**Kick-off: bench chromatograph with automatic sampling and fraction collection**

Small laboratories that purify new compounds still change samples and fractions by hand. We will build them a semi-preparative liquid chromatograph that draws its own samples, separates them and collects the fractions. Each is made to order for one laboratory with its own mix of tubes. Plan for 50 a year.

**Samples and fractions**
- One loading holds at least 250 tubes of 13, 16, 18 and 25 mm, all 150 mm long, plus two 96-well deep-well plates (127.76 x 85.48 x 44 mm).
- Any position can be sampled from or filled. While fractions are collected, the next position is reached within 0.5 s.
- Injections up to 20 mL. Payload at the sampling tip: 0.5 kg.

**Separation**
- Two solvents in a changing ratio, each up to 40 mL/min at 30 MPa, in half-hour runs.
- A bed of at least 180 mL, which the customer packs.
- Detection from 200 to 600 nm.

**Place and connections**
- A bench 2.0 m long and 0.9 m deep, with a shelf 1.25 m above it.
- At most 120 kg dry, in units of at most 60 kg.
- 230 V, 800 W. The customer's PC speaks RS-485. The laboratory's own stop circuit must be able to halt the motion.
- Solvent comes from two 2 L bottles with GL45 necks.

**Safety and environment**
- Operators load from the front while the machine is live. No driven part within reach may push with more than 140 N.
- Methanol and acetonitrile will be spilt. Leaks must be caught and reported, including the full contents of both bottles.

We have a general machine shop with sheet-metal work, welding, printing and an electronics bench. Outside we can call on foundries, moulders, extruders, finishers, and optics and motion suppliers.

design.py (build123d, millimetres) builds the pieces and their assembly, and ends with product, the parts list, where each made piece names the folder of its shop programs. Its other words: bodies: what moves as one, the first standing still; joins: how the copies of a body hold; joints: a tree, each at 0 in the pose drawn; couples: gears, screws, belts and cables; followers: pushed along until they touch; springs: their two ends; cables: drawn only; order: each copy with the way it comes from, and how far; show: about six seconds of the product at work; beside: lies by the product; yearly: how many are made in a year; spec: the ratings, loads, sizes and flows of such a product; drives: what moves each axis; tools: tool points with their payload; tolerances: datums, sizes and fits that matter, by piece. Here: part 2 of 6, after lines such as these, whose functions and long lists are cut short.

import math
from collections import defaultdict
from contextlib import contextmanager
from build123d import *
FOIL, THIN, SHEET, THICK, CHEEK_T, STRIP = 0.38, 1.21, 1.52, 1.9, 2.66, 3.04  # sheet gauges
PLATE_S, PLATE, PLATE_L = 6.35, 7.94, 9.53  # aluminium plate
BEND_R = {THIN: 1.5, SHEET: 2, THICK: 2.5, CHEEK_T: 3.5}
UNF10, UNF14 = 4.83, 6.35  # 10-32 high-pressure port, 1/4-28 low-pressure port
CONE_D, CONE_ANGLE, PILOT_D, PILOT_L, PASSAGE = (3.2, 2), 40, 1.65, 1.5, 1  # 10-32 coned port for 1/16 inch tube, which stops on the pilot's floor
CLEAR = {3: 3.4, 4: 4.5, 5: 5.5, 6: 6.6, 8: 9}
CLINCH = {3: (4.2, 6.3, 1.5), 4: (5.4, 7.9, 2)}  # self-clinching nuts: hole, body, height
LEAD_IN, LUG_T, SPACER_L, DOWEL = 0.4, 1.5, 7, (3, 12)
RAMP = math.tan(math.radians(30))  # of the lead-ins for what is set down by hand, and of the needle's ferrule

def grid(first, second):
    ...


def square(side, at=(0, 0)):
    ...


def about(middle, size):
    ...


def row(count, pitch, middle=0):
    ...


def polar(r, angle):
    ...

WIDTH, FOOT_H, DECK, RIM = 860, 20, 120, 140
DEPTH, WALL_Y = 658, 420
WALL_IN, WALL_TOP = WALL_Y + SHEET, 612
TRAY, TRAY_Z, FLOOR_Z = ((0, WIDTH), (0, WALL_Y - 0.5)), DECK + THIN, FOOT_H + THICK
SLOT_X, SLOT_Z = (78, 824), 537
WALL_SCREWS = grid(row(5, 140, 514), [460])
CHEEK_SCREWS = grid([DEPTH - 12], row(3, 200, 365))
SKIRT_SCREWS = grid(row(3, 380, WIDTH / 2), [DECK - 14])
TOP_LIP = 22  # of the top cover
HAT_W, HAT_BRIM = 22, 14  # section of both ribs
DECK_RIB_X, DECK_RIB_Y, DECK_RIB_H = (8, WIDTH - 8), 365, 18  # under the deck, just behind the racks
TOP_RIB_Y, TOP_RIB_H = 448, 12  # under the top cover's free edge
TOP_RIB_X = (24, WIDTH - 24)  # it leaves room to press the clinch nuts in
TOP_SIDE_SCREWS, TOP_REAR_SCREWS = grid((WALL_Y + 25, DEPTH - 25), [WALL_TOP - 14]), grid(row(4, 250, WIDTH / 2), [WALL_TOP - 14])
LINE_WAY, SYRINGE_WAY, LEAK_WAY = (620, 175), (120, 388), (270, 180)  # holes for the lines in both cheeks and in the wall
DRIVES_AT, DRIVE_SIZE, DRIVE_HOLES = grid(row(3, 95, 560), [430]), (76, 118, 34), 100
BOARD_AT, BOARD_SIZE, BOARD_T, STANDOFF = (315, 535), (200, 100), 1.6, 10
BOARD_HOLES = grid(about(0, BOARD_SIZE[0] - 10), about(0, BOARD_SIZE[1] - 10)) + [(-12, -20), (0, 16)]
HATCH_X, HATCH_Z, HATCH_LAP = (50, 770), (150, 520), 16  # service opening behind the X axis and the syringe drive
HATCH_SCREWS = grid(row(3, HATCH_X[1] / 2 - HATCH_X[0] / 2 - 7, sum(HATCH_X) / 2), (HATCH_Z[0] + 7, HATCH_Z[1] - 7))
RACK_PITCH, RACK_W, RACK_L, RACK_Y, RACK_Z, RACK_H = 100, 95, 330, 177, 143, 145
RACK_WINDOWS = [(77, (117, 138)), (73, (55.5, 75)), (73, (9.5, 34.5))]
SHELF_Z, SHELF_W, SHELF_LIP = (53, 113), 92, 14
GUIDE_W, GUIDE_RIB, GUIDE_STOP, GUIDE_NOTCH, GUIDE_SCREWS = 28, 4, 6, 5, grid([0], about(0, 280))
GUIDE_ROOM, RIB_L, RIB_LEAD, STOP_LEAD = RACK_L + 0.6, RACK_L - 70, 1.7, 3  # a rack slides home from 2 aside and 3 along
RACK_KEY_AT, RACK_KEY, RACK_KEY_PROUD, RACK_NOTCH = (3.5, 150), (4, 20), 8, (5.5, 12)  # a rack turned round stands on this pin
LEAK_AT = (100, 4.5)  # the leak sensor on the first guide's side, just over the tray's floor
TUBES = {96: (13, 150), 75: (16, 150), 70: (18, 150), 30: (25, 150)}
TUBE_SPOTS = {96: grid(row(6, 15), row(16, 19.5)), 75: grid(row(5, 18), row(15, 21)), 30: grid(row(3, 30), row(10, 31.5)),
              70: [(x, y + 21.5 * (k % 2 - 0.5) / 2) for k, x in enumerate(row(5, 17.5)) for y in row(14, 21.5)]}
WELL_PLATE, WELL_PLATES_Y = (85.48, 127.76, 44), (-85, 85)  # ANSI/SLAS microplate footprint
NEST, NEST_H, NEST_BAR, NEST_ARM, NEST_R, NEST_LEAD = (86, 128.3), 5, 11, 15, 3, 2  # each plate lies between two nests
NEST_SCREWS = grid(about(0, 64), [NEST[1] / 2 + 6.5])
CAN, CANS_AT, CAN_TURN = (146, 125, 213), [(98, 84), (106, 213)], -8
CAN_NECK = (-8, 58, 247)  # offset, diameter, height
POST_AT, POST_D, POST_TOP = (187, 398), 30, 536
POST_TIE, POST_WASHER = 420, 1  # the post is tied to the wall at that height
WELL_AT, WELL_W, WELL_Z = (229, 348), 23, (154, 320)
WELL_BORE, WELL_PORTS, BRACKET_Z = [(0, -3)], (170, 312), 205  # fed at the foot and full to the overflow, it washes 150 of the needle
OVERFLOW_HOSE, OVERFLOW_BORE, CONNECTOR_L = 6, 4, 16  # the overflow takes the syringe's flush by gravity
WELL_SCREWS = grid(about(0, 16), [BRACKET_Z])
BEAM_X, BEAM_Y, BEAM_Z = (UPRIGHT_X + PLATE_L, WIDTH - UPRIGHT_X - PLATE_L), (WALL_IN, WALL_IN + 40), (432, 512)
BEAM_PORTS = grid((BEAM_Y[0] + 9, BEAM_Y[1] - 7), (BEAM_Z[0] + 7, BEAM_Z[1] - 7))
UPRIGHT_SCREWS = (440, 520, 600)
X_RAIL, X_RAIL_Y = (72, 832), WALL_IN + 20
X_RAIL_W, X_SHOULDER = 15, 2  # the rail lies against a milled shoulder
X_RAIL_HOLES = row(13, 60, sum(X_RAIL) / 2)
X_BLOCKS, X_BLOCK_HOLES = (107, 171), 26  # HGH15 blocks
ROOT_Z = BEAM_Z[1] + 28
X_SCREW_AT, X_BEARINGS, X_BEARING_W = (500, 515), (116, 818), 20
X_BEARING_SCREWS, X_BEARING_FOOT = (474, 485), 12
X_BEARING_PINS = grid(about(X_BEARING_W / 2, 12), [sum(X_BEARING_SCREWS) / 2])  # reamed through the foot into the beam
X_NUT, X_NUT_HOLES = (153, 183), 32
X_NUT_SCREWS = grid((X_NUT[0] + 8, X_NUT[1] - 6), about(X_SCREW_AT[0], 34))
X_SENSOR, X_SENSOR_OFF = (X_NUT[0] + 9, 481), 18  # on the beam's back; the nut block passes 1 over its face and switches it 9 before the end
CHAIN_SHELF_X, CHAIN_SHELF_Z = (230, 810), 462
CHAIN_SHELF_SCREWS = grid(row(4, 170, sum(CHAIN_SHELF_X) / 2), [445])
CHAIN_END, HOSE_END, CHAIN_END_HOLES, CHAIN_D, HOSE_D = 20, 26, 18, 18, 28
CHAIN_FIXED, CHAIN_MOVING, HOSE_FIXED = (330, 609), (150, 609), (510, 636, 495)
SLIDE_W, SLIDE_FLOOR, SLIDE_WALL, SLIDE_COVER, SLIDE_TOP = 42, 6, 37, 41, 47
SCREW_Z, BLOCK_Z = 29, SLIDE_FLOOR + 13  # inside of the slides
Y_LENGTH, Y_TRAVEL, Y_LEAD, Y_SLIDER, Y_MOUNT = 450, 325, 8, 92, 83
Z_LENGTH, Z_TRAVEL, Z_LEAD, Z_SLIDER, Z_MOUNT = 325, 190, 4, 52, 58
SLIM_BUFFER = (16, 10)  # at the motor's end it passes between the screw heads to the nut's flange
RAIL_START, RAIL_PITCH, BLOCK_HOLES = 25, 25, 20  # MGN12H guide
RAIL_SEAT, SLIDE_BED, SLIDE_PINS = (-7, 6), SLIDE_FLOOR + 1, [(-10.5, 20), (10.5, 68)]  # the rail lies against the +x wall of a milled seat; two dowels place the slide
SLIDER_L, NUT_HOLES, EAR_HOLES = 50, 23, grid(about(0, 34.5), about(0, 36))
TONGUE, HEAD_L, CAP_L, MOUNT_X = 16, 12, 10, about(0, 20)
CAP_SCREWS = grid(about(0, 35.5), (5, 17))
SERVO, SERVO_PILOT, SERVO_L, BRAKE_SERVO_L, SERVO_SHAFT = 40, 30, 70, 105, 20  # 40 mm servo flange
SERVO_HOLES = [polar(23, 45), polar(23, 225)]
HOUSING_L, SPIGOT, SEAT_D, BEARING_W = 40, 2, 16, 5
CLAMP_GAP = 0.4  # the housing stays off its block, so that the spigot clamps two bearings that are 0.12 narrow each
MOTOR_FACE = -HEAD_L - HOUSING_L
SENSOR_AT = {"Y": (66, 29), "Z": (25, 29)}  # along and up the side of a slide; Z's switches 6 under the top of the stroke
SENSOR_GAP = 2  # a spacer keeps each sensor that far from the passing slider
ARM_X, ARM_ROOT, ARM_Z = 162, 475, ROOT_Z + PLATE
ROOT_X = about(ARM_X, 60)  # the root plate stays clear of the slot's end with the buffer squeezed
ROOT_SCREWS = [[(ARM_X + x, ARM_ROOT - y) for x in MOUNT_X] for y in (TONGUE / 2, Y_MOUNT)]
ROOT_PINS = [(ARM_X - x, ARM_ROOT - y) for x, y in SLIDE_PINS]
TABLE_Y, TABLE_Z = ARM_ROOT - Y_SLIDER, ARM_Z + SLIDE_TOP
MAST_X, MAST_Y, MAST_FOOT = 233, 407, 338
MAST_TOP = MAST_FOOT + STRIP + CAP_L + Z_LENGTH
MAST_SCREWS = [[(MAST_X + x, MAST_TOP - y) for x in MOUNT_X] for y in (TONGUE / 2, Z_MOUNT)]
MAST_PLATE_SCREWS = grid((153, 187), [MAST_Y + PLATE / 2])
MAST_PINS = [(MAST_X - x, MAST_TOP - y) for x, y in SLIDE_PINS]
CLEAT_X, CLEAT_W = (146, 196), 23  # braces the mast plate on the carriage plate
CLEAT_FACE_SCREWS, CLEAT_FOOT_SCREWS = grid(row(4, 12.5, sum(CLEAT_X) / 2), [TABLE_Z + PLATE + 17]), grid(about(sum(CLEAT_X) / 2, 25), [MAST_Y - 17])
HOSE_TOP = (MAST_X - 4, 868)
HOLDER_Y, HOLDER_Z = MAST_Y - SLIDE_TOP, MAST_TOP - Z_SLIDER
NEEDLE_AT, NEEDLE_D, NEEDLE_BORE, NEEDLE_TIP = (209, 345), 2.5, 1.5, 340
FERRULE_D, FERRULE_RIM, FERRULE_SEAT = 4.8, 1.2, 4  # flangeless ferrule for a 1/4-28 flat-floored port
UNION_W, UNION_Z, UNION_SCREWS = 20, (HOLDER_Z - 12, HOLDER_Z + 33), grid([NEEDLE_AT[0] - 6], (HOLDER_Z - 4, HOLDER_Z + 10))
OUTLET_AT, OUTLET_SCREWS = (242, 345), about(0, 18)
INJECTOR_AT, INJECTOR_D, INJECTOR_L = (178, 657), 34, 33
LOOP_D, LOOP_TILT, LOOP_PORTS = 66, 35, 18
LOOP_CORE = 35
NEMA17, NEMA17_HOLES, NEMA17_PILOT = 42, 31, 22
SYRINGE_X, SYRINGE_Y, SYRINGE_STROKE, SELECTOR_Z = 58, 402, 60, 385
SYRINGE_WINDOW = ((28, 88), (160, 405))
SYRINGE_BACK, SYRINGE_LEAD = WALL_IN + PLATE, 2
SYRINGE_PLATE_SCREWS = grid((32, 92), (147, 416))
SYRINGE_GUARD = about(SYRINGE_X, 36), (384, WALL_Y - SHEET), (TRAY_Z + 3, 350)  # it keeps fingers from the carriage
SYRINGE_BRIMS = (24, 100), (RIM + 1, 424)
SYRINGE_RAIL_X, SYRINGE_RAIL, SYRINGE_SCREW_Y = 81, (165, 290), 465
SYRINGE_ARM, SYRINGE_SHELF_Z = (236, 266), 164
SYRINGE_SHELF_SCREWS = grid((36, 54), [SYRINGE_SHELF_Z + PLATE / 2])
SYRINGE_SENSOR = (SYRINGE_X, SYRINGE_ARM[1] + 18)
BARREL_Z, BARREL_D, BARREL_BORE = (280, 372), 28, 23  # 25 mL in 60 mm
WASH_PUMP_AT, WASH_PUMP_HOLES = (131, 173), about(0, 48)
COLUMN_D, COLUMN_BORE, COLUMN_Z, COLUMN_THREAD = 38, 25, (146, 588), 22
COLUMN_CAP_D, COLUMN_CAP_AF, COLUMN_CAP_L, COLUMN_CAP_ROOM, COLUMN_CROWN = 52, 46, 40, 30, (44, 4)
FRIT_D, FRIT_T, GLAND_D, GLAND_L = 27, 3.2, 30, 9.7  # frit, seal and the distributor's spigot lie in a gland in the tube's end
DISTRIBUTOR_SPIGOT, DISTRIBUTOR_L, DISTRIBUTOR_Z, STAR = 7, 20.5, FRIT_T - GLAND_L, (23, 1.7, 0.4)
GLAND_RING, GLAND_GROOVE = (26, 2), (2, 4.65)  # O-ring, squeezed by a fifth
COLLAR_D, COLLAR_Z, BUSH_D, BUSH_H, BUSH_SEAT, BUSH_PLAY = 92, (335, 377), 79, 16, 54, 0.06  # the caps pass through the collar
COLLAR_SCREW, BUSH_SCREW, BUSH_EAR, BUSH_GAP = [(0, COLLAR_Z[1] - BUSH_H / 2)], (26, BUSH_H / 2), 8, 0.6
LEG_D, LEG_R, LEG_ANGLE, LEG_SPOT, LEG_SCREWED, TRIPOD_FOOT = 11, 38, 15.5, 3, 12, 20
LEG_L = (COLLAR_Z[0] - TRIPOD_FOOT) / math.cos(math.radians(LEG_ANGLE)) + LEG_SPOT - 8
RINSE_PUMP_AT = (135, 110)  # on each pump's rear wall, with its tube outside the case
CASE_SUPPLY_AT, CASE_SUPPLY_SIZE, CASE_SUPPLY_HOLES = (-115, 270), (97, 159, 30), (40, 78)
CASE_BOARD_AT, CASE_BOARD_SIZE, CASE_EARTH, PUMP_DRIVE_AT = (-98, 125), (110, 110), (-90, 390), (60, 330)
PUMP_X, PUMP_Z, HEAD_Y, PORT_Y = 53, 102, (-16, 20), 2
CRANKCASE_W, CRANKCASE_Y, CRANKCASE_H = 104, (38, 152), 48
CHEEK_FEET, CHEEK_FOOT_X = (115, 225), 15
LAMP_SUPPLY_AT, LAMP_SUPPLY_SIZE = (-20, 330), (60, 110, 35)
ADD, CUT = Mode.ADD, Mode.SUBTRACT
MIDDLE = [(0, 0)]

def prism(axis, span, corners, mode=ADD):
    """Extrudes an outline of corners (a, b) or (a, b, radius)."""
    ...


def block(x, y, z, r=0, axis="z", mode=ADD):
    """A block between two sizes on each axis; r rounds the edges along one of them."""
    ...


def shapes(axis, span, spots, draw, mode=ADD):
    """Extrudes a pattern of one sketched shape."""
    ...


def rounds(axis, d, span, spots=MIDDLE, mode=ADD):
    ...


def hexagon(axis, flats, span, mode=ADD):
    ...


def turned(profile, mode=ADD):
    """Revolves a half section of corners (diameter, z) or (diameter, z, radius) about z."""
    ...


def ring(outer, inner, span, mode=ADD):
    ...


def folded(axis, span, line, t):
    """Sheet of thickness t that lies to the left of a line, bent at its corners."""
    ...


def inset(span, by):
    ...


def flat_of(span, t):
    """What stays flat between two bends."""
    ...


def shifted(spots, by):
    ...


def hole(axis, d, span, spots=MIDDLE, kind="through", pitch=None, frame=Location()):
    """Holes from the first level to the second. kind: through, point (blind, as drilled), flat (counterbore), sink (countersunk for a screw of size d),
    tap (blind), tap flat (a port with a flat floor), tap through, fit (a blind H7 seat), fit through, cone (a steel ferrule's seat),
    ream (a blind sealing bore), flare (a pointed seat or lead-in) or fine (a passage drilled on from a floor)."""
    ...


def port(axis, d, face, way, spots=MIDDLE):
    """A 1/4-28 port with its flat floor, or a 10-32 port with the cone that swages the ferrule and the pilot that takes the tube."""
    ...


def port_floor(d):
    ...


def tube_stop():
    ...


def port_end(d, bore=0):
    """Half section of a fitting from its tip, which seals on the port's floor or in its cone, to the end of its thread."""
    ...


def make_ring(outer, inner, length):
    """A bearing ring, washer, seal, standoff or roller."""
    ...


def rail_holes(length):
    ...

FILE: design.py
def make_rear_wall():
    t, z, front = SHEET, (DECK, WALL_TOP - SHEET), (WALL_Y, WALL_IN)
    with BuildPart() as wall:
        folded("z", z, [(0, DEPTH), (0, WALL_Y), (WIDTH, WALL_Y), (WIDTH, DEPTH)], t)
        block(SLOT_X, front, (SLOT_Z, WALL_TOP), mode=CUT)
        block(SYRINGE_WINDOW[0], front, SYRINGE_WINDOW[1], 2, "y", CUT)
        hole("y", 30, front, [WASH_PUMP_AT])
        hole("y", CLINCH[3][0], front, shifted(grid([0], WASH_PUMP_HOLES), WASH_PUMP_AT))
        hole("y", CLEAR[4], front, [*WALL_SCREWS, *SYRINGE_PLATE_SCREWS, (POST_AT[0], POST_TIE)])
        hole("y", 12, front, [SYRINGE_WAY, LEAK_WAY])
        for span in ((0, t), (WIDTH, WIDTH - t)):
            hole("x", 12, span, [LINE_WAY])
            hole("x", CLEAR[3], span, CHEEK_SCREWS + TOP_SIDE_SCREWS)
    return wall.part


def make_top_cover():
    """Comes off the X axis with the hose in place, which stands in a notch that is open to the back."""
    t, inside, lip, (hose_x, hose_y, _) = SHEET, (SHEET, WIDTH - SHEET), WALL_TOP - TOP_LIP, HOSE_FIXED
    with BuildPart() as cover:
        folded("x", flat_of(inside, t), [(DEPTH, lip), (DEPTH, WALL_TOP), (WALL_Y, WALL_TOP)], t)
        folded("y", flat_of((WALL_Y + 1, DEPTH), t), [(inside[1], lip), (inside[1], WALL_TOP), (inside[0], WALL_TOP), (inside[0], lip)], t)
        block(about(hose_x, HOSE_D + 12), (hose_y - HOSE_D / 2 - 8, DEPTH + 20), (lip, WALL_TOP), 16, mode=CUT)
        for span in ((inside[0], 2 * t), (inside[1], WIDTH - 2 * t)):
            hole("x", CLINCH[3][0], span, TOP_SIDE_SCREWS)
        hole("y", CLINCH[3][0], (DEPTH, DEPTH - t), TOP_REAR_SCREWS)
    return cover.part


def make_hat_rib(x, y, top, height):
    (near, far), brim, crown = about(y, HAT_W), top - SHEET, top - height
    with BuildPart() as rib:
        folded("x", x, [(near - HAT_BRIM, brim), (near, brim), (near, crown), (far, crown), (far, brim), (far + HAT_BRIM, brim)], SHEET)
    return rib.part


def make_deck_rib():
    return make_hat_rib(DECK_RIB_X, DECK_RIB_Y, DECK - THICK, DECK_RIB_H)


def make_top_rib():
    return make_hat_rib(TOP_RIB_X, TOP_RIB_Y, WALL_TOP - SHEET, TOP_RIB_H)


def make_rear_cover():
    t, back, inside = SHEET, DEPTH + SHEET, (SHEET, WIDTH - SHEET)
    with BuildPart() as cover:
        block(flat_of(inside, t), (DEPTH, back), (DECK - 22, WALL_TOP - t))
        folded("z", (DECK + 6, WALL_TOP - TOP_LIP - 4), [(inside[1], DEPTH - 22), (inside[1], back), (inside[0], back), (inside[0], DEPTH - 22)], t)
        for span in ((inside[0], 2 * t), (inside[1], WIDTH - 2 * t)):
            hole("x", CLINCH[3][0], span, CHEEK_SCREWS)
        hole("y", CLEAR[4], (back, DEPTH), SKIRT_SCREWS)
        hole("y", CLEAR[3], (back, DEPTH), TOP_REAR_SCREWS)
        block(inset(HATCH_X, HATCH_LAP), (DEPTH, back), inset(HATCH_Z, HATCH_LAP), 8, "y", CUT)
        hole("y", CLINCH[3][0], (back, DEPTH), HATCH_SCREWS)
    return cover.part


def make_hatch():
    y = (DEPTH + SHEET, DEPTH + 2 * SHEET)
    with BuildPart() as hatch:
        block(HATCH_X, y, HATCH_Z, 5, "y")
        hole("y", CLEAR[3], y, HATCH_SCREWS)
        shapes("y", y, grid(row(3, 110, 240), row(6, 12, 410)), lambda: SlotOverall(90, 5), CUT)
    return hatch.part


# ================================================================== sampler: X axis
def make_upright():
    y = (WALL_IN + 3, UPRIGHT_SCREWS[-1] + 15)
    with BuildPart() as upright:
        prism("x", (0, PLATE_L), [(y[0], DECK), (y[1], DECK), (y[1], DECK + 30, 10), (BEAM_Y[1] + 4, BEAM_Z[0] - 10, 30), (BEAM_Y[1] + 4, BEAM_Z[1], 3), (y[0], BEAM_Z[1], 3)])
        prism("x", (0, PLATE_L), [(y[0] + 30, DECK + 35, 10), (y[1] - 40, DECK + 35, 10), (y[0] + 30, BEAM_Z[0] - 60, 10)], CUT)
        hole("x", CLEAR[5], (0, PLATE_L), BEAM_PORTS)
        hole("z", 5, (DECK, DECK + 12), grid([PLATE_L / 2], UPRIGHT_SCREWS), "tap")
    return upright.part


def x_bearing_screws(x):
    return grid([x + X_BEARING_W / 2], X_BEARING_SCREWS)


def x_bearing_pins():
    return [s for x in X_BEARINGS for s in shifted(X_BEARING_PINS, (x, 0))]


def make_x_beam():
    """Its top and its back are milled, so that rail and screw lie parallel."""
    y, z, wall, corner = BEAM_Y, BEAM_Z, 6, 11
    a, b = inset(y, wall), inset(z, wall)
    with BuildPart() as beam:
        shoulder, top = X_RAIL_Y - X_RAIL_W / 2, z[1] + X_SHOULDER
        prism("x", BEAM_X, [(y[0], z[0], 1), (y[1], z[0]), (y[1], z[1]), (shoulder, z[1]), (shoulder, top), (y[0], top, 1)])
        prism("x", BEAM_X, [(a[0] + corner, b[0]), (a[1] - corner, b[0]), (a[1], b[0] + corner), (a[1], b[1] - corner), (a[1] - corner, b[1]), (a[0] + corner, b[1]), (a[0], b[1] - corner), (a[0], b[0] + corner)], CUT)
        for face, into in ((BEAM_X[0], 14), (BEAM_X[1], -14)):
            hole("x", 5, (face, face + into), BEAM_PORTS, "tap")
        hole("z", 4, (z[1], b[1] - 1), grid(X_RAIL_HOLES, [X_RAIL_Y]), "tap through")
        hole("y", 3, (y[1], a[1]), [X_SENSOR], "tap through")
        hole("y", 4, (y[0], a[0]), WALL_SCREWS, "tap through")
        hole("y", 4, (y[1], a[1] - 7), CHAIN_SHELF_SCREWS, "tap through")
        hole("y", 5, (y[1], a[1]), [s for x in X_BEARINGS for s in x_bearing_screws(x)], "tap through")
        hole("y", DOWEL[0], (y[1], a[1]), x_bearing_pins(), "fit through")
    return beam.part


def make_x_bearing_block():
    (y, z), foot = X_SCREW_AT, (BEAM_Y[1], BEAM_Y[1] + X_BEARING_FOOT)
    with BuildPart() as support:
        prism("x", (0, X_BEARING_W), [(BEAM_Y[1], X_BEARING_SCREWS[0] - 7), (foot[1], X_BEARING_SCREWS[0] - 7), (foot[1], z - 21, 5), (y + 21, z - 21), (y + 21, z + 21), (BEAM_Y[1] + 14, z + 21), (BEAM_Y[1], z - 5)])
        hole("x", SEAT_D, (0, HEAD_L), [X_SCREW_AT], "fit")
        hole("x", 13, (0, X_BEARING_W), [X_SCREW_AT])
        hole("x", 4, (0, X_BEARING_W), shifted(SERVO_HOLES, X_SCREW_AT), "tap through")
        hole("y", CLEAR[5], foot[::-1], x_bearing_screws(0))
        hole("y", DOWEL[0], foot, X_BEARING_PINS, "fit through")
    return support.part


def make_x_nut_block():
    y, z = X_SCREW_AT
    with BuildPart() as holder:
        block(X_NUT, about(y, 44), (z - 16, ROOT_Z))
        hole("x", 22, X_NUT, [X_SCREW_AT], "fit through")
        hole("x", 4, (X_NUT[0], X_NUT[0] + 10), grid(about(y, X_NUT_HOLES), [z]), "tap")
        hole("z", 4, (ROOT_Z, ROOT_Z - 10), X_NUT_SCREWS, "tap")
    return holder.part


def x_block_screws():
    return [s for x in X_BLOCKS for s in square(X_BLOCK_HOLES, (x, X_RAIL_Y))]


def make_root_plate():
    z, left, right, back = (ARM_Z, ROOT_Z), X_BLOCKS[0] - 24, CHAIN_MOVING[0] + 15, CHAIN_MOVING[1] + CHAIN_END / 2
    with BuildPart() as plate:
        prism("z", z, [(ROOT_X[0], 380, 3), (ROOT_X[1], 380, 3), (ROOT_X[1], 526, 10), (right, 560, 10), (right, back, 3), (right - 30, back, 3), (right - 30, 470, 10), (left, 464, 3), (left, WALL_IN + 1.5, 3), (ROOT_X[0], WALL_IN + 1.5, 2)])
        hole("z", 4, z, x_block_screws(), "sink")
        hole("z", CLEAR[4] + 0.3, z, X_NUT_SCREWS)  # the nut finds its place on the screw before these are tightened
        hole("z", DOWEL[0], z, ROOT_PINS, "fit through")
        hole("z", CLEAR[4], z, ROOT_SCREWS[0])
        hole("z", 4, z[::-1], ROOT_SCREWS[1], "sink")
        hole("z", 3, z[::-1], grid(about(CHAIN_MOVING[0], CHAIN_END_HOLES), [CHAIN_MOVING[1]]), "sink")
    return plate.part


def make_chain_shelf():
    back, top = HOSE_FIXED[1] + HOSE_END / 2, CHAIN_SHELF_Z + THICK
    with BuildPart() as shelf:
        folded("x", CHAIN_SHELF_X, [(BEAM_Y[1] + THICK, BEAM_Z[0] + 4), (BEAM_Y[1] + THICK, CHAIN_SHELF_Z), (back + THICK, CHAIN_SHELF_Z), (back + THICK, HOSE_FIXED[2] + 18)], THICK)
        hole("y", CLEAR[4], (BEAM_Y[1], BEAM_Y[1] + THICK), CHAIN_SHELF_SCREWS)
        hole("z", CLEAR[3], (top, CHAIN_SHELF_Z), grid(about(CHAIN_FIXED[0], CHAIN_END_HOLES), [CHAIN_FIXED[1]]))
        hole("y", CLEAR[3], (back, back + THICK), grid([HOSE_FIXED[0]], about(HOSE_FIXED[2], CHAIN_END_HOLES)))
        block(about(HOSE_FIXED[0], 50), (back - 32, back - 7), (CHAIN_SHELF_Z, top), 4, mode=CUT)
        block((CHAIN_FIXED[0] - 75, CHAIN_FIXED[0] - 20), about(CHAIN_FIXED[1], 40), (CHAIN_SHELF_Z, top), 8, mode=CUT)
    return shelf.part


# ================================================================== sampler: Y and Z slides
def make_coupling_housing():
    top = -HEAD_L
    with BuildPart() as housing:
        block(about(0, SERVO), about(0, SERVO), (MOTOR_FACE, top - CLAMP_GAP), 3)
        rounds("z", SEAT_D - 0.05, (top - CLAMP_GAP, top + SPIGOT))  # centres the motor and clamps the bearings' outer rings
        hole("z", SERVO_PILOT, (MOTOR_FACE, top - 4), kind="fit")
        hole("z", 13, (MOTOR_FACE, top + SPIGOT))
        hole("z", CLEAR[4], (MOTOR_FACE, top), SERVO_HOLES)
        hole("y", 8, (-SERVO / 2, -12), grid([0], (MOTOR_FACE + 13.5, MOTOR_FACE + 28.5)))  # key holes for the coupling
    return housing.part


def slide_rail_screws(length):
    return grid([0], [RAIL_START + y for y in rail_holes(length - RAIL_START)[::2]])


def make_channel(length, mount, sensor):
    w, step = SLIDE_W / 2, BLOCK_Z + 3
    side = [(w, 0), (w, 9.5), (w - 0.6, 10), (w, 10.5), (w, SLIDE_WALL), (w - 3, SLIDE_WALL), (w - 3, step), (w - 6.5, step), (w - 6.5, SLIDE_BED)]
    with BuildPart() as channel:
        prism("y", (0, length), side + [(-x, z) for x, z in side[::-1]])
        block(RAIL_SEAT, (0, length), (SLIDE_FLOOR, SLIDE_BED), mode=CUT)
        hole("z", 3, (0, SLIDE_FLOOR), slide_rail_screws(length), "tap through")
        hole("z", CLEAR[4], (0, SLIDE_BED), grid(MOUNT_X, [TONGUE / 2]))
        hole("z", 4, (0, SLIDE_BED), grid(MOUNT_X, [mount]), "tap through")
        hole("z", DOWEL[0], (0, SLIDE_BED), SLIDE_PINS, "fit through")
        hole("y", 3, (length, length - 9), CAP_SCREWS, "tap")
        hole("x", 3, (-w, 3 - w), [sensor], "tap through")
    return channel.part


def make_y_channel():
    return make_channel(Y_LENGTH, Y_MOUNT, SENSOR_AT["Y"])


def make_z_channel():
    return make_channel(Z_LENGTH, Z_MOUNT, SENSOR_AT["Z"])


def cover_screws(length):
    return grid(about(0, 18), (TONGUE / 2, length + CAP_L / 2))


def make_cover_strip(length):
    with BuildPart() as strip:
        block(about(0, 26), (0.5, length + CAP_L), (SLIDE_COVER, SLIDE_COVER + SHEET), 1)
        hole("z", CLEAR[3], (SLIDE_COVER + SHEET, SLIDE_COVER), cover_screws(length))
    return strip.part


def make_y_cover():
    return make_cover_strip(Y_LENGTH)


def make_z_cover():
    return make_cover_strip(Z_LENGTH)


def make_bearing_block():
    axis = [(0, SCREW_Z)]
    with BuildPart() as support:
        block(about(0, SLIDE_W), (-HEAD_L, 0), (SLIDE_BED, SCREW_Z + SERVO / 2))
        block(about(0, SLIDE_W - 13.2), (0, TONGUE), (SLIDE_BED, SLIDE_COVER))
        hole("y", SEAT_D, (-HEAD_L, 0), axis, "fit")
        hole("y", SLIM_BUFFER[1], (-HEAD_L, TONGUE), axis)
        hole("y", 4, (-HEAD_L, -4.5), [(x, SCREW_Z - z) for x, z in SERVO_HOLES], "tap")
        hole("z", 4, (SLIDE_BED, SLIDE_BED + 11.5), grid(MOUNT_X, [TONGUE / 2]), "tap")
        hole("z", 3, (SLIDE_COVER, SLIDE_COVER - 6), cover_screws(0)[::2], "tap")
    return support.part


def make_end_cap():
    with BuildPart() as cap:
        block(about(0, SLIDE_W), (0, CAP_L), (0, SLIDE_COVER), 2, "y")
        hole("y", SEAT_D, (0, BEARING_W + 0.5), [(0, SCREW_Z)], "fit")
        hole("y", 11, (0, BEARING_W + 1.5), [(0, SCREW_Z)], "flat")
        hole("y", CLEAR[3], (0, CAP_L), CAP_SCREWS)
        hole("z", 3, (SLIDE_COVER, SLIDE_COVER - 5.5), cover_screws(0)[1::2], "tap")
    return cap.part


def make_slider():
    w, y, channel = SLIDE_W / 2, about(0, SLIDER_L), SLIDE_COVER - 0.7
    side = [(14, BLOCK_Z), (14, BLOCK_Z + 3.7), (17.4, BLOCK_Z + 3.7), (17.4, SLIDE_WALL + 0.7), (w, SLIDE_WALL + 0.7), (w, SLIDE_TOP), (13.6, SLIDE_TOP), (13.6, channel)]
    with BuildPart() as slider:
        prism("y", y, side + [(-x, z) for x, z in side[::-1]])
        hole("y", 15, y, [(0, SCREW_Z)], "fit through")
        hole("y", 3, (y[0], y[0] + 7.5), grid(about(0, NUT_HOLES), [SCREW_Z]), "tap")
        hole("z", 6, (channel, BLOCK_Z + 17), square(BLOCK_HOLES), "flat")
        hole("z", CLEAR[3], (channel, BLOCK_Z), square(BLOCK_HOLES))
        hole("z", 3, (SLIDE_TOP, SLIDE_TOP - 6), EAR_HOLES, "tap")
    return slider.part


def make_carriage_plate():
    z = (TABLE_Z + PLATE, TABLE_Z)
    with BuildPart() as plate:
        block((ARM_X - 22, ARM_X + 34), (TABLE_Y - SLIDER_L / 2, MAST_Y + PLATE + 2), z, 2)
        hole("z", 3, z, shifted(EAR_HOLES, (ARM_X, TABLE_Y)), "sink")
        hole("z", 4, z[::-1], MAST_PLATE_SCREWS, "sink")
        hole("z", 4, z, CLEAT_FOOT_SCREWS, "tap through")
    return plate.part


def make_mast_plate():
    y, foot = (MAST_Y + PLATE, MAST_Y), TABLE_Z + PLATE
    with BuildPart() as plate:
        block((146, 263), y, (foot, 688), 2, "y")
        hole("y", INJECTOR_D + 0.5, y, [INJECTOR_AT])
        hole("y", CLEAR[3], y, square(NEMA17_HOLES, INJECTOR_AT))
        hole("y", CLEAR[4], y, MAST_SCREWS[0])
        hole("y", 4, y, MAST_SCREWS[1], "sink")
        hole("z", 4, (foot, foot + 10), MAST_PLATE_SCREWS, "tap")
        hole("y", 4, y[::-1], CLEAT_FACE_SCREWS, "tap through")
        hole("y", DOWEL[0], y[::-1], MAST_PINS, "fit through")
    return plate.part


def make_mast_cleat():
    y, z = (MAST_Y - CLEAT_W, MAST_Y), (TABLE_Z + PLATE, TABLE_Z + PLATE + CLEAT_W)
    with BuildPart() as cleat:
        block(CLEAT_X, y, z)
        hole("y", CLEAR[4], y, CLEAT_FACE_SCREWS)
        hole("z", CLEAR[4], z[::-1], CLEAT_FOOT_SCREWS)
    return cleat.part


def make_hose_stay():
    y = (MAST_Y + PLATE + PLATE_S, MAST_Y + PLATE)
    with BuildPart() as stay:
        block(about(MAST_X, 34), y, (MAST_TOP - 20, HOSE_TOP[1] + 16), 3, "y")
        hole("y", CLEAR[4], y, MAST_SCREWS[0])
        hole("y", CLEAR[3], y, grid([HOSE_TOP[0]], about(HOSE_TOP[1], CHAIN_END_HOLES)))
    return stay.part


# ================================================================== sampler: needle, valves and wash station
def make_needle_plate():
    y = (HOLDER_Y - PLATE_S, HOLDER_Y)
    with BuildPart() as plate:
        block((NEEDLE_AT[0] - 11, MAST_X + 27 + SENSOR_GAP), y, (HOLDER_Z - 25, UNION_Z[1]), 2, "y")
        hole("y", 3, y, shifted(EAR_HOLES, (MAST_X, HOLDER_Z)), "sink")
        hole("y", 3, y, UNION_SCREWS, "tap through")
    return plate.part


def make_needle_union():
    y = (NEEDLE_AT[1] - 8, HOLDER_Y - PLATE_S)
    with BuildPart() as union:
        block(about(NEEDLE_AT[0], UNION_W), y, UNION_Z)
        for face, way in zip(UNION_Z, (1, -1)):
            port("z", UNF14, face, way, [NEEDLE_AT])
            hole("z", 1.5, (face + way * port_floor(UNF14), sum(UNION_Z) / 2 + 0.2 * way), [NEEDLE_AT], "fine")  # narrower than the needle, which stops on the floor
        hole("y", CLEAR[3], y, UNION_SCREWS)
    return union.part


def make_needle():
    with BuildPart() as needle:
        ring(NEEDLE_D, NEEDLE_BORE, (NEEDLE_TIP, UNION_Z[0] + port_floor(UNF14)))
    return needle.part


def ferrule_level(d):
    """Where the needle's ferrule has that diameter, from the port's mouth."""
    return port_floor(UNF14) - FERRULE_RIM - (FERRULE_D - d) / 2 / RAMP


def make_needle_ferrule():
    floor, bore, tip = port_floor(UNF14), NEEDLE_D - 0.04, NEEDLE_D + 0.4
    with BuildPart() as ferrule:
        turned([(bore, floor), (FERRULE_D, floor), (FERRULE_D, ferrule_level(FERRULE_D)), (tip, ferrule_level(tip)), (bore, ferrule_level(tip))])
    return ferrule.part


def make_needle_nut():
    """Long nut under the union; its cone closes the ferrule on the needle and presses it on the port's floor."""
    nose, bore = ferrule_level(FERRULE_SEAT), NEEDLE_D + 0.1
    with BuildPart() as nut:
        turned([(bore, nose), (5.1, nose), (UNF14, nose - 0.7), (UNF14, 0.6), (5, 0.6), (5, -1), (11, -1), (11, -36), (9, -37), (3, -37), (3, -8), (bore, -8)])
        hole("z", FERRULE_SEAT, (nose, ferrule_level(0)), kind="flare")
    return nut.part


def make_needle_guide():
    bore, groove = NEEDLE_D + 0.3, -STRIP - 0.1  # for the E-clip under the foot plate
    with BuildPart() as guide:
        turned([(bore, groove - 2.5), (5.2, groove - 2.5), (5.94, groove - 2), (5.94, groove - 0.8), (5, groove - 0.8), (5, groove), (5.94, groove), (5.94, 0), (12, 0), (12, 12), (6, 14), (6, 19), (bore, 19)])
    return guide.part


def foot_screws():
    return [(MAST_X - x, MAST_Y - z) for x, z in CAP_SCREWS]


def make_foot_plate():
    z, front, knee = (MAST_FOOT, MAST_FOOT + STRIP), NEEDLE_AT[1] - 12, NEEDLE_AT[1] + 12
    with BuildPart() as plate:
        prism("z", z, [(NEEDLE_AT[0] - 8, front, 3), (MAST_X + 24, front, 3), (MAST_X + 24, MAST_Y + 1, 2), (MAST_X - 24, MAST_Y + 1, 2), (MAST_X - 24, knee + 8, 3), (NEEDLE_AT[0] - 8, knee, 3)])
        hole("z", CLEAR[3], z, foot_screws() + shifted(grid(OUTLET_SCREWS, [0]), OUTLET_AT))
        hole("z", 8, z, [OUTLET_AT])
        hole("z", 6, z[::-1], [NEEDLE_AT], "fit through")
    return plate.part


def make_collecting_valve():
    """Three-way solenoid valve: inlet at the right, waste at the front, outlet nozzle below."""
    with BuildPart() as valve:
        turned([(0, -13), (2.5, -13), (6, -6), (6, 0), (26, 0), (26, 18), (0, 18)])
        block(about(0, 24), about(0, 24), (-13, 18), mode=Mode.INTERSECT)
        hole("z", 1.6, (-13, 11), kind="flat")
        for axis, face in (("x", 12), ("y", -12)):
            port(axis, UNF14, face, -face / 12, [(0, 11)])
            hole(axis, 1.6, (face, 0), [(0, 11)])
        hole("z", 3, (0, 6), grid(OUTLET_SCREWS, [0]), "flat")
    return valve.part


def make_valve_coil():
    with BuildPart() as coil:
        turned([(0, 0), (20, 0), (20, 36, 1.5), (0, 36)])
    return coil.part


def make_injection_valve():
    """Six-port valve on its actuator; the flange is z = 0."""
    with BuildPart() as valve:
        block(about(0, NEMA17), about(0, NEMA17), (-66, 0), 4)
        turned([(0, 0), (INJECTOR_D, 0), (INJECTOR_D, PLATE + INJECTOR_L - 3), (INJECTOR_D - 6, PLATE + INJECTOR_L), (0, PLATE + INJECTOR_L)])
        hole("z", 16.1, (-66, PLATE + INJECTOR_L - 8), kind="flat")
        hole("z", 3.2, (PLATE + INJECTOR_L, PLATE + INJECTOR_L - 6), [polar(LOOP_PORTS / 2, 60 * k - LOOP_TILT) for k in range(6)], "flat")
        hole("z", 3, (0, -7), square(NEMA17_HOLES), "flat")
    return valve.part


def make_sample_loop():
    """Coil of 1/8 inch tube about z, with its two tails along y."""
    turns, layers = row(9, 3.1), inset((LOOP_CORE / 2, LOOP_D / 2), 1.6)
    with BuildPart() as loop:
        with BuildSketch(Plane.XZ) as winding:
            with Locations(*grid(layers, turns)):
                Circle(1.6)
            with Locations((sum(layers) / 2, 0)):
                Rectangle(layers[1] - layers[0], turns[-1] - turns[0] + 3.3)
        revolve(winding.sketch, Axis.Z)
        rounds("y", 3.2, (12, 49), grid([26], about(0, LOOP_PORTS)))
    return loop.part


def make_wash_post():
    foot = TRAY_Z + POST_WASHER
    with BuildPart() as post:
        rounds("z", POST_D, (foot, POST_TOP))
        hole("z", 8, (foot, foot + 20), kind="tap")
        hole("y", 4, (POST_D / 2, POST_D / 2 - 10), [(0, POST_TIE)], "tap")
    return post.part

def make_wash_bracket():
    z, (px, py), (wx, wy) = about(BRACKET_Z, PLATE_L), POST_AT, WELL_AT
    edge = wy + WELL_W / 2
    with BuildPart() as bracket:
        prism("z", z, [(px - 25, py - 20, 8), (wx - 15, edge, 3), (wx + 15, edge, 3), (wx + 15, edge + 18, 10), (px + 22, py + 21.5, 10), (px - 25, py + 21.5, 8)])
        hole("z", POST_D + 0.3, z, [POST_AT])
        hole("y", 3, (edge, edge + 9), shifted(WELL_SCREWS, (wx, 0)), "tap")
        hole("x", 5, (px - 25, px - POST_D / 2 + 1), [(py, BRACKET_Z)], "tap through")
    return bracket.part


def make_wash_well():
    (low, top), (feed, overflow) = WELL_Z, grid([0], WELL_PORTS)
    with BuildPart() as well:
        block(about(0, WELL_W), about(0, WELL_W), WELL_Z)
        for face, way in ((low, 1), (top, -1)):
            hole("z", 9, (face, (low + top) / 2 + way), WELL_BORE, "point")
        hole("z", 10, (low, low + 7), WELL_BORE, "tap flat", 1)
        port("y", UNF14, WELL_W / 2, -1, [feed])
        hole("y", 2.5, (WELL_W / 2, 0), [feed], "point")
        hole("y", 10, (WELL_W / 2, WELL_W / 2 - 6.5), [overflow], "tap flat", 1)
        hole("y", OVERFLOW_BORE, (WELL_W / 2, 0), [overflow], "point")
        hole("y", CLEAR[3], (WELL_W / 2, -WELL_W / 2), WELL_SCREWS)
    return well.part


def make_overflow_connector():
    """M10 x 1 connector that seals under its collar, on z = 0; the hose stops on its shoulder."""
    with BuildPart() as connector:
        turned([(0, -5), (10, -5), (10, 0), (14, 0), (14, 2), (11, 2), (11, CONNECTOR_L), (0, CONNECTOR_L)])
        hexagon("z", 12, (2, 8))
        hole("z", OVERFLOW_HOSE, (CONNECTOR_L, 3), kind="flat")
        hole("z", OVERFLOW_BORE, (3, -5))
    return connector.part


def make_wash_pump():
    with BuildPart() as pump:
        block(about(0, 42), about(0, 42), (0, 20), 12)
        shapes("z", (0, 3), MIDDLE, lambda: SlotOverall(58, 12, rotation=90))
        rounds("z", 28, (-44, 0))
        rounds("x", 4, (15, 30), grid(about(0, 18), [11]))
        hole("z", 24.2, (20, 3), kind="flat")
        hole("z", CLEAR[3], (3, 0), grid([0], WASH_PUMP_HOLES))
    return pump.part


def make_wash_rotor():
    with BuildPart() as rotor:
        rounds("z", 24, (3.1, 8))
        rounds("z", 9, (8, 19), [polar(7.4, 120 * k) for k in range(3)])
    return rotor.part


def make_wash_can():
    (w, d, h), (neck_x, neck_d, neck_h), wall = CAN, CAN_NECK, 1.5
    grip = (61, 163)
    with BuildPart() as can:
        for off, mode in ((0, ADD), (wall, CUT)):
            with BuildPart(mode=mode):
                sections = []
                for z, less, r in ((h - 8, 0, 14), (h + 4, 8, 22), (h + 12, 34, 36), (h + 16, 62, 30)):
                    with BuildSketch(Plane.XY.offset(z - off), mode=Mode.PRIVATE) as section:
                        with Locations((neck_x * less / 62, 0)):
                            RectangleRounded(w - less * 1.3 - 2 * off, d - less * 0.95 - 2 * off, r - off)
                    sections.append(section.sketch)
                loft(sections)
                block(about(0, w - 2 * off), about(0, d - 2 * off), (off, h - 8 - off), 14 - off)
                block((-w, 36 - w / 2 + off), about(0, 2 * d), (grip[0] - off, grip[1] + off), 8 + off, "y", CUT)
                rounds("z", neck_d - 5 * off, (h, neck_h), [(neck_x, 0)])
        shapes("z", inset(grip, -1), [(11 - w / 2, -d / 2 + 30)], lambda: Ellipse(10, 14))
    return can.part


def make_screw_cap(d, neck, height, ribs):
    """Ribbed cap of a can or bottle, on a mouth at z = 0."""
    with BuildPart() as cap:
        turned([(4, 0), (neck, 0), (neck, 3 - height), (d, 3 - height), (d, 3, 2), (4, 3)])
        rounds("z", 2.4, (7 - height, 3), [polar(d / 2 + 0.4, 360 * k / ribs) for k in range(ribs)], CUT)
    return cap.part


# ================================================================== sampler: syringe drive
def syringe_rail_screws():
    return grid([SYRINGE_RAIL_X], [SYRINGE_RAIL[0] + y for y in rail_holes(SYRINGE_RAIL[1] - SYRINGE_RAIL[0])[::2]])


def make_syringe_plate():
    y = (WALL_IN, SYRINGE_BACK)
    with BuildPart() as plate:
        block((24, 100), y, (138, 425), 3, "y")
        block(about(SYRINGE_X, 16), y, (SYRINGE_ARM[0] - SYRINGE_STROKE - 1.5, SYRINGE_ARM[1] + 4), 2, "y", CUT)
        hole("y", 30.5, y, [(SYRINGE_X, SELECTOR_Z)])
        hole("y", 3, y, square(NEMA17_HOLES, (SYRINGE_X, SELECTOR_Z)), "sink")
        hole("y", 4, y, SYRINGE_SHELF_SCREWS, "sink")
        hole("y", 4, y, SYRINGE_PLATE_SCREWS, "tap through")
        hole("y", 3, y, [*syringe_rail_screws(), SYRINGE_SENSOR], "tap through")
    return plate.part


def make_syringe_guard():
    """A hat over the carriage's slot, from the tray's floor up to the barrel; the syringe plate's screws hold its brims."""
    (x, (front, back), z), (brims, height), t = SYRINGE_GUARD, SYRINGE_BRIMS, SHEET
    with BuildPart() as guard:
        folded("z", (z[0], height[1]), [(brims[0], back), (x[0], back), (x[0], front), (x[1], front), (x[1], back), (brims[1], back)], t)
        block(inset(x, -BEND_R[t] - 0.5), (front - 1, WALL_Y + 1), (z[1], height[1] + 1), mode=CUT)  # room for the selector valve
        block(inset(brims, -1), (back - 3.5, WALL_Y + 1), (z[0] - 1, height[0]), mode=CUT)  # room for the tray's rim
        hole("y", CLEAR[4], (back, WALL_Y), SYRINGE_PLATE_SCREWS)
    return guard.part


def make_syringe_shelf():
    z, at = (SYRINGE_SHELF_Z + PLATE, SYRINGE_SHELF_Z), (SYRINGE_X, SYRINGE_SCREW_Y)
    with BuildPart() as shelf:
        prism("z", z, [(28, SYRINGE_BACK), (64, SYRINGE_BACK), (64, at[1] - 21.5, 2), (81, at[1] - 21.5, 2), (81, at[1] + 23, 3), (28, at[1] + 23, 3)])
        hole("z", NEMA17_PILOT + 0.3, z, [at])
        hole("z", 3, z, square(NEMA17_HOLES, at), "sink")
        hole("y", 4, (SYRINGE_BACK, SYRINGE_BACK + 10), SYRINGE_SHELF_SCREWS, "tap")
    return shelf.part


def make_syringe_carriage():
    face, z = SYRINGE_BACK + 13, SYRINGE_ARM
    with BuildPart() as carriage:
        block((SYRINGE_X - 16, SYRINGE_RAIL_X + 15), (face, face + 13), z)
        block((SYRINGE_X - 16, SYRINGE_X + 9), (face, SYRINGE_SCREW_Y + 16), z)
        block(about(SYRINGE_X, 12), (SYRINGE_Y - 7, face), z)
        hole("z", 10.2, z[::-1], [(SYRINGE_X, SYRINGE_SCREW_Y)])
        hole("z", 3, (z[1], z[1] - 8), grid([SYRINGE_X], about(SYRINGE_SCREW_Y, 18)), "tap")
        hole("z", CLEAR[4], z, [(SYRINGE_X, SYRINGE_Y)])
        hole("y", CLEAR[3], (face + 13, face), square(BLOCK_HOLES, (SYRINGE_RAIL_X, sum(z) / 2)))
    return carriage.part


def make_selector_valve():
    """Motorised three-port valve; the flange is z = 0 and the syringe's port looks to -y."""
    ports = SYRINGE_BACK - SYRINGE_Y
    with BuildPart() as valve:
        rounds("z", 30, (0, ports + 12))
        block(about(0, 26), about(0, 26), (0, ports + 12), mode=Mode.INTERSECT)
        block(about(0, NEMA17), about(0, NEMA17), (-52, 0), 4)
        for axis, face in (("x", 13), ("x", -13), ("y", -13)):
            port(axis, UNF14, face, -face / 13, [(0, ports)])
            hole(axis, 1.6, (face, 0), [(0, ports)])
        hole("z", 8.1, (-52, ports - 2), kind="flat")
        hole("z", 3, (0, -7), square(NEMA17_HOLES), "flat")
    return valve.part


def make_syringe_barrel():
    (low, top), d = BARREL_Z, BARREL_D
    with BuildPart() as barrel:
        turned([(BARREL_BORE, low), (d, low), (d, top - 4), (16, top - 1), *[(dia, top - z) for dia, z in port_end(UNF14, 1.6)[::-1]], (1.6, top - 10), (BARREL_BORE, top - 10)])
    return barrel.part


def make_syringe_plunger():
    top = BARREL_Z[1] - 10.5
    with BuildPart() as plunger:
        turned([(0, SYRINGE_ARM[1]), (10, SYRINGE_ARM[1]), (10, top - 12), (BARREL_BORE - 0.05, top - 12), (BARREL_BORE - 0.05, top), (0, top)])
        hole("z", 4, (SYRINGE_ARM[1], SYRINGE_ARM[1] + 13), kind="flat")
    return plunger.part


# ================================================================== sampler: racks
def make_rack_guide():
    seat, end, room, rib = RACK_Z - TRAY_Z, RACK_L / 2 + 5.5, GUIDE_ROOM / 2, GUIDE_RIB / 2
    top = seat + GUIDE_STOP
    stop = [(end, 0), (end, top), (room + STOP_LEAD, top), (room, top - STOP_LEAD / RAMP), (room, seat)]
    ridge = [(rib, seat), (rib, top - RIB_LEAD / RAMP), (rib - RIB_LEAD, top)]
    with BuildPart() as guide:
        prism("x", about(0, GUIDE_W), stop + [(-y, z) for y, z in stop[::-1]])
        block(about(0, GUIDE_NOTCH), (-end, end), (seat, top), mode=CUT)  # parts the stops of neighbouring racks
        prism("y", about(0, RIB_L), ridge + [(-x, z) for x, z in ridge[::-1]])
        hole("z", 4, (seat, 0), GUIDE_SCREWS, "sink")
        hole("z", 8, (0, 1.2), GUIDE_SCREWS, "flat")  # an O-ring seals each screw's hole in the tray
        hole("z", RACK_KEY[0] - 0.1, (seat, seat + RACK_KEY_PROUD - RACK_KEY[1]), [RACK_KEY_AT], "flat")
        hole("x", 3, (-GUIDE_W / 2, 11 - GUIDE_W / 2), [LEAK_AT], "tap")
    return guide.part


def make_rack_frame():
    y = about(0, RACK_L)
    with BuildPart() as frame:
        folded("x", about(0, RACK_W), [(y[0], RACK_H), (y[0], 0), (y[1], 0), (y[1], RACK_H)], THIN)
        fillet(frame.edges().filter_by(Axis.Y).group_by(Axis.Z)[-1], 4)
        for width, z in RACK_WINDOWS:
            block(about(0, width), y, z, 3, "y", CUT)
        block(about(-RACK_W / 2, 2 * RACK_NOTCH[0]), about(RACK_KEY_AT[1], RACK_NOTCH[1]), (0, THIN), 2, mode=CUT)  # for the key pin
    return frame.part


def nest_places():
    return [Pos(0, y, 0) * Rot(0, 0, turn) for y in WELL_PLATES_Y for turn in (0, 180)]


def nest_screws():
    return [tuple((at * Pos(*s)).position)[:2] for at in nest_places() for s in NEST_SCREWS]


def make_plate_nest():
    """Takes one end of a microplate; the origin lies under the plate's middle."""
    w, l = NEST
    with BuildPart() as nest:
        block(about(0, RACK_W), (l / 2 - NEST_ARM, l / 2 + NEST_BAR), (0, NEST_H))
        block(about(0, w), about(0, l), (0, NEST_H), NEST_R, mode=CUT)
        for z, more in ((NEST_H - NEST_LEAD / RAMP, 0), (NEST_H, NEST_LEAD)):
            with BuildSketch(Plane.XY.offset(z)):
                RectangleRounded(w + 2 * more, l + 2 * more, NEST_R + more)
        loft(ruled=True, mode=CUT)
        hole("z", 3, (NEST_H, 0), NEST_SCREWS, "sink")
    return nest.part


def make_hole_plate(places=None):
    y = inset(about(0, RACK_L), THIN)
    with BuildPart() as plate:
        folded("x", about(0, SHELF_W), [(y[1], -SHELF_LIP), (y[1], 0), (y[0], 0), (y[0], -SHELF_LIP)], THIN)
        if places:
            rounds("z", TUBES[places][0] + 0.5, (0, -THIN), TUBE_SPOTS[places], CUT)
        else:
            block(about(0, 36), about(0, 28), (-THIN, 0), 3, mode=CUT)
            hole("z", CLINCH[3][0], (0, -THIN), nest_screws())
    return plate.part


def make_hole_plate_96():
    return make_hole_plate(96)


def make_hole_plate_75():
    return make_hole_plate(75)


def make_hole_plate_70():
    return make_hole_plate(70)


def make_hole_plate_30():
    return make_hole_plate(30)


def make_plate_shelf():
    return make_hole_plate()


def make_test_tube(d, length):
    with BuildPart() as tube:
        turned([(0, 0), (d, 0, d / 2 - 2), (d, length), (d - 1.6, length), (d - 1.6, 0.8, d / 2 - 2.8), (0, 0.8)])
    return tube.part


def make_well_plate():
    w, l, h = WELL_PLATE
    with BuildPart() as plate:
        block(about(0, w), about(0, l), (0, 3), 3)
        block(about(0, w - 3), about(0, l - 3), (3, h), 2)
        shapes("z", (4, h), grid(row(8, 9), row(12, 9)), lambda: Rectangle(8, 8), CUT)
    return plate.part


def make_board(size, holes):
    with BuildPart() as board:
        block(*size, (0, BOARD_T))
        hole("z", 3.2, (BOARD_T, 0), holes)
    return board.part


def make_sampler_board():
    return make_board([about(0, s) for s in BOARD_SIZE], BOARD_HOLES)


# ================================================================== column and tripod
def make_column_tube():
    half, d = (COLUMN_Z[1] - COLUMN_Z[0]) / 2, COLUMN_D
    end = [(d, half - 1.2), (d - 2.4, half), (GLAND_D + 1, half), (GLAND_D, half - 1.2), (GLAND_D, half - GLAND_L), (COLUMN_BORE, half - GLAND_L)]  # M38 x 1.5 at both ends
    with BuildPart() as tube:
        turned([(dia, -z) for dia, z in end[::-1]] + end)
        for z in about(0, 2 * half - 120):  # spanner flats
            for side in (1, -1):
                block((side * (d / 2 - 1), side * d), about(0, d), about(z, 30), mode=CUT)
    return tube.part


def make_column_cap():
    """Its mouth is z = 0."""
    length, room, (crown, high) = COLUMN_CAP_L, COLUMN_CAP_ROOM, COLUMN_CROWN
    with BuildPart() as cap:
        turned([(COLUMN_D, 0), (42, 0), (48, 7), (48, 19), (COLUMN_CAP_D, 21), (COLUMN_CAP_D, length - high - 2), (crown, length - high), (crown, length - 1), (crown - 2, length),
                (14.2, length), (14.2, room), (36.5, room), (36.5, COLUMN_THREAD + 4), (COLUMN_D, COLUMN_THREAD + 4)])
        with BuildSketch(Plane.XY.offset(23)) as flats:
            Circle(COLUMN_CAP_D)
            RegularPolygon(COLUMN_CAP_AF / 2, 6, major_radius=False, mode=CUT)
        extrude(flats.sketch, length, mode=CUT)
    return cap.part


def make_distributor():
    """Its face, z = 0, backs the whole frit; a star of grooves spreads the flow."""
    top, flange, d, (near, far) = DISTRIBUTOR_L, COLUMN_CAP_ROOM - COLUMN_THREAD - DISTRIBUTOR_Z, GLAND_D - 0.05, GLAND_GROOVE
    root = GLAND_D - 1.6 * GLAND_RING[1]
    with BuildPart() as distributor:
        turned([(0, 0), (d, 0), (d, near), (root, near), (root, far), (d, far), (d, DISTRIBUTOR_SPIGOT), (36.2, DISTRIBUTOR_SPIGOT), (36.2, flange), (14, flange), (14, top - 0.5), (13, top), (0, top)])
        for turn in range(0, 180, 45):
            shapes("z", (0, STAR[2]), MIDDLE, lambda: SlotOverall(*STAR[:2], rotation=turn), CUT)
        hole("z", 1.5, (0, 5), kind="point")
        port("z", UNF10, top, -1)
        hole("z", PASSAGE, (top - tube_stop(), 4.5), kind="fine")
    return distributor.part


def make_column_seal():
    """Shut in between gland, frit and distributor, it keeps the packing from passing the frit's rim."""
    return make_ring(GLAND_D - 0.04, FRIT_D, FRIT_T + 0.04)


def leg_frames():
    """Each leg's axis, from the collar's underside downward along -z."""
    return [Rot(0, 0, 90 + 120 * k) * Pos(LEG_R, 0, COLLAR_Z[0]) * Rot(0, -LEG_ANGLE, 0) for k in range(3)]


def make_collar():
    low, top = COLLAR_Z
    with BuildPart() as collar:
        turned([(BUSH_SEAT, low), (COLLAR_D - 1, low), (COLLAR_D, low + 0.5), (COLLAR_D, top - 0.5), (COLLAR_D - 1, top), (BUSH_SEAT + 1, top), (BUSH_SEAT, top - 0.5)])
        for frame in leg_frames():
            hole("z", LEG_D + 1, (-4, LEG_SPOT), kind="flat", frame=frame)
            hole("z", 8, (LEG_SPOT, LEG_SPOT + LEG_SCREWED + 2), kind="tap", frame=frame)
        hole("y", 6, (COLLAR_D / 2, BUSH_SEAT / 2 - 1), COLLAR_SCREW, "tap through")
    return collar.part


def make_column_bush():
    """One of two like halves, which two screws close on the tube."""
    d = BUSH_SEAT - BUSH_PLAY
    with BuildPart() as bush:
        turned([(COLUMN_D, -BUSH_H), (d, -BUSH_H), (d, 0), (BUSH_D, 0), (BUSH_D, BUSH_H - 1), (BUSH_D - 2, BUSH_H), (COLUMN_D, BUSH_H)])
        block(about(0, BUSH_D), (-BUSH_D, BUSH_GAP / 2), (-BUSH_H, BUSH_H), mode=CUT)
        hole("y", 8, (BUSH_D / 2 - 6, BUSH_EAR), [BUSH_SCREW], "flat")
        hole("y", CLEAR[4], (BUSH_EAR, 0), [BUSH_SCREW])
        hole("y", 4, (BUSH_GAP / 2, 10), [(-BUSH_SCREW[0], BUSH_SCREW[1])], "tap")
    return bush.part


def make_leg():
    with BuildPart() as leg:
        turned([(0, -LEG_L), (LEG_D - 1, -LEG_L), (LEG_D, 0.5 - LEG_L), (LEG_D, 0), (6.2, 0), (6.2, 2), (8, 2), (8, LEG_SCREWED - 0.8), (6.4, LEG_SCREWED), (0, LEG_SCREWED)])
        hole("z", 6, (-LEG_L, 12 - LEG_L), kind="tap")
    return leg.part


def make_tripod_foot():
    """Swivel foot; its stud leans with the leg."""
    with BuildPart() as foot:
        turned([(0, 0), (27, 0, 2), (21, TRIPOD_FOOT, 2), (0, TRIPOD_FOOT)])
        with Locations((0, 0, TRIPOD_FOOT)):
            Sphere(5, mode=CUT)
    return foot.part


def make_foot_stud():
    with BuildPart() as stud:
        turned([(0, 0), (13, 0), (13, 5), (6, 5), (6, 15), (0, 15)])
        with Locations((0, 0, -3)):
            Sphere(5)
    return stud.part


# ================================================================== stack: cases
def case_supply_screws():
    return shifted(grid(about(0, CASE_SUPPLY_HOLES[0]), about(0, CASE_SUPPLY_HOLES[1])), CASE_SUPPLY_AT)


def cheeks_x():
    """The left face of each cheek."""
    return PUMP_X - CRANKCASE_W / 2 - CHEEK_T, PUMP_X + CRANKCASE_W / 2


def cheek_feet():
    return grid([x + CHEEK_FOOT_X for x in cheeks_x()], CHEEK_FEET)


def lamp_supply_screws():
    return grid([LAMP_SUPPLY_AT[0]], about(LAMP_SUPPLY_AT[1], 80))


def pump_drive_screws():
    return grid([PUMP_DRIVE_AT[0]], about(PUMP_DRIVE_AT[1], DRIVE_HOLES))


def rinse_pump_screws():
    return shifted(grid(WASH_PUMP_HOLES, [0]), RINSE_PUMP_AT)
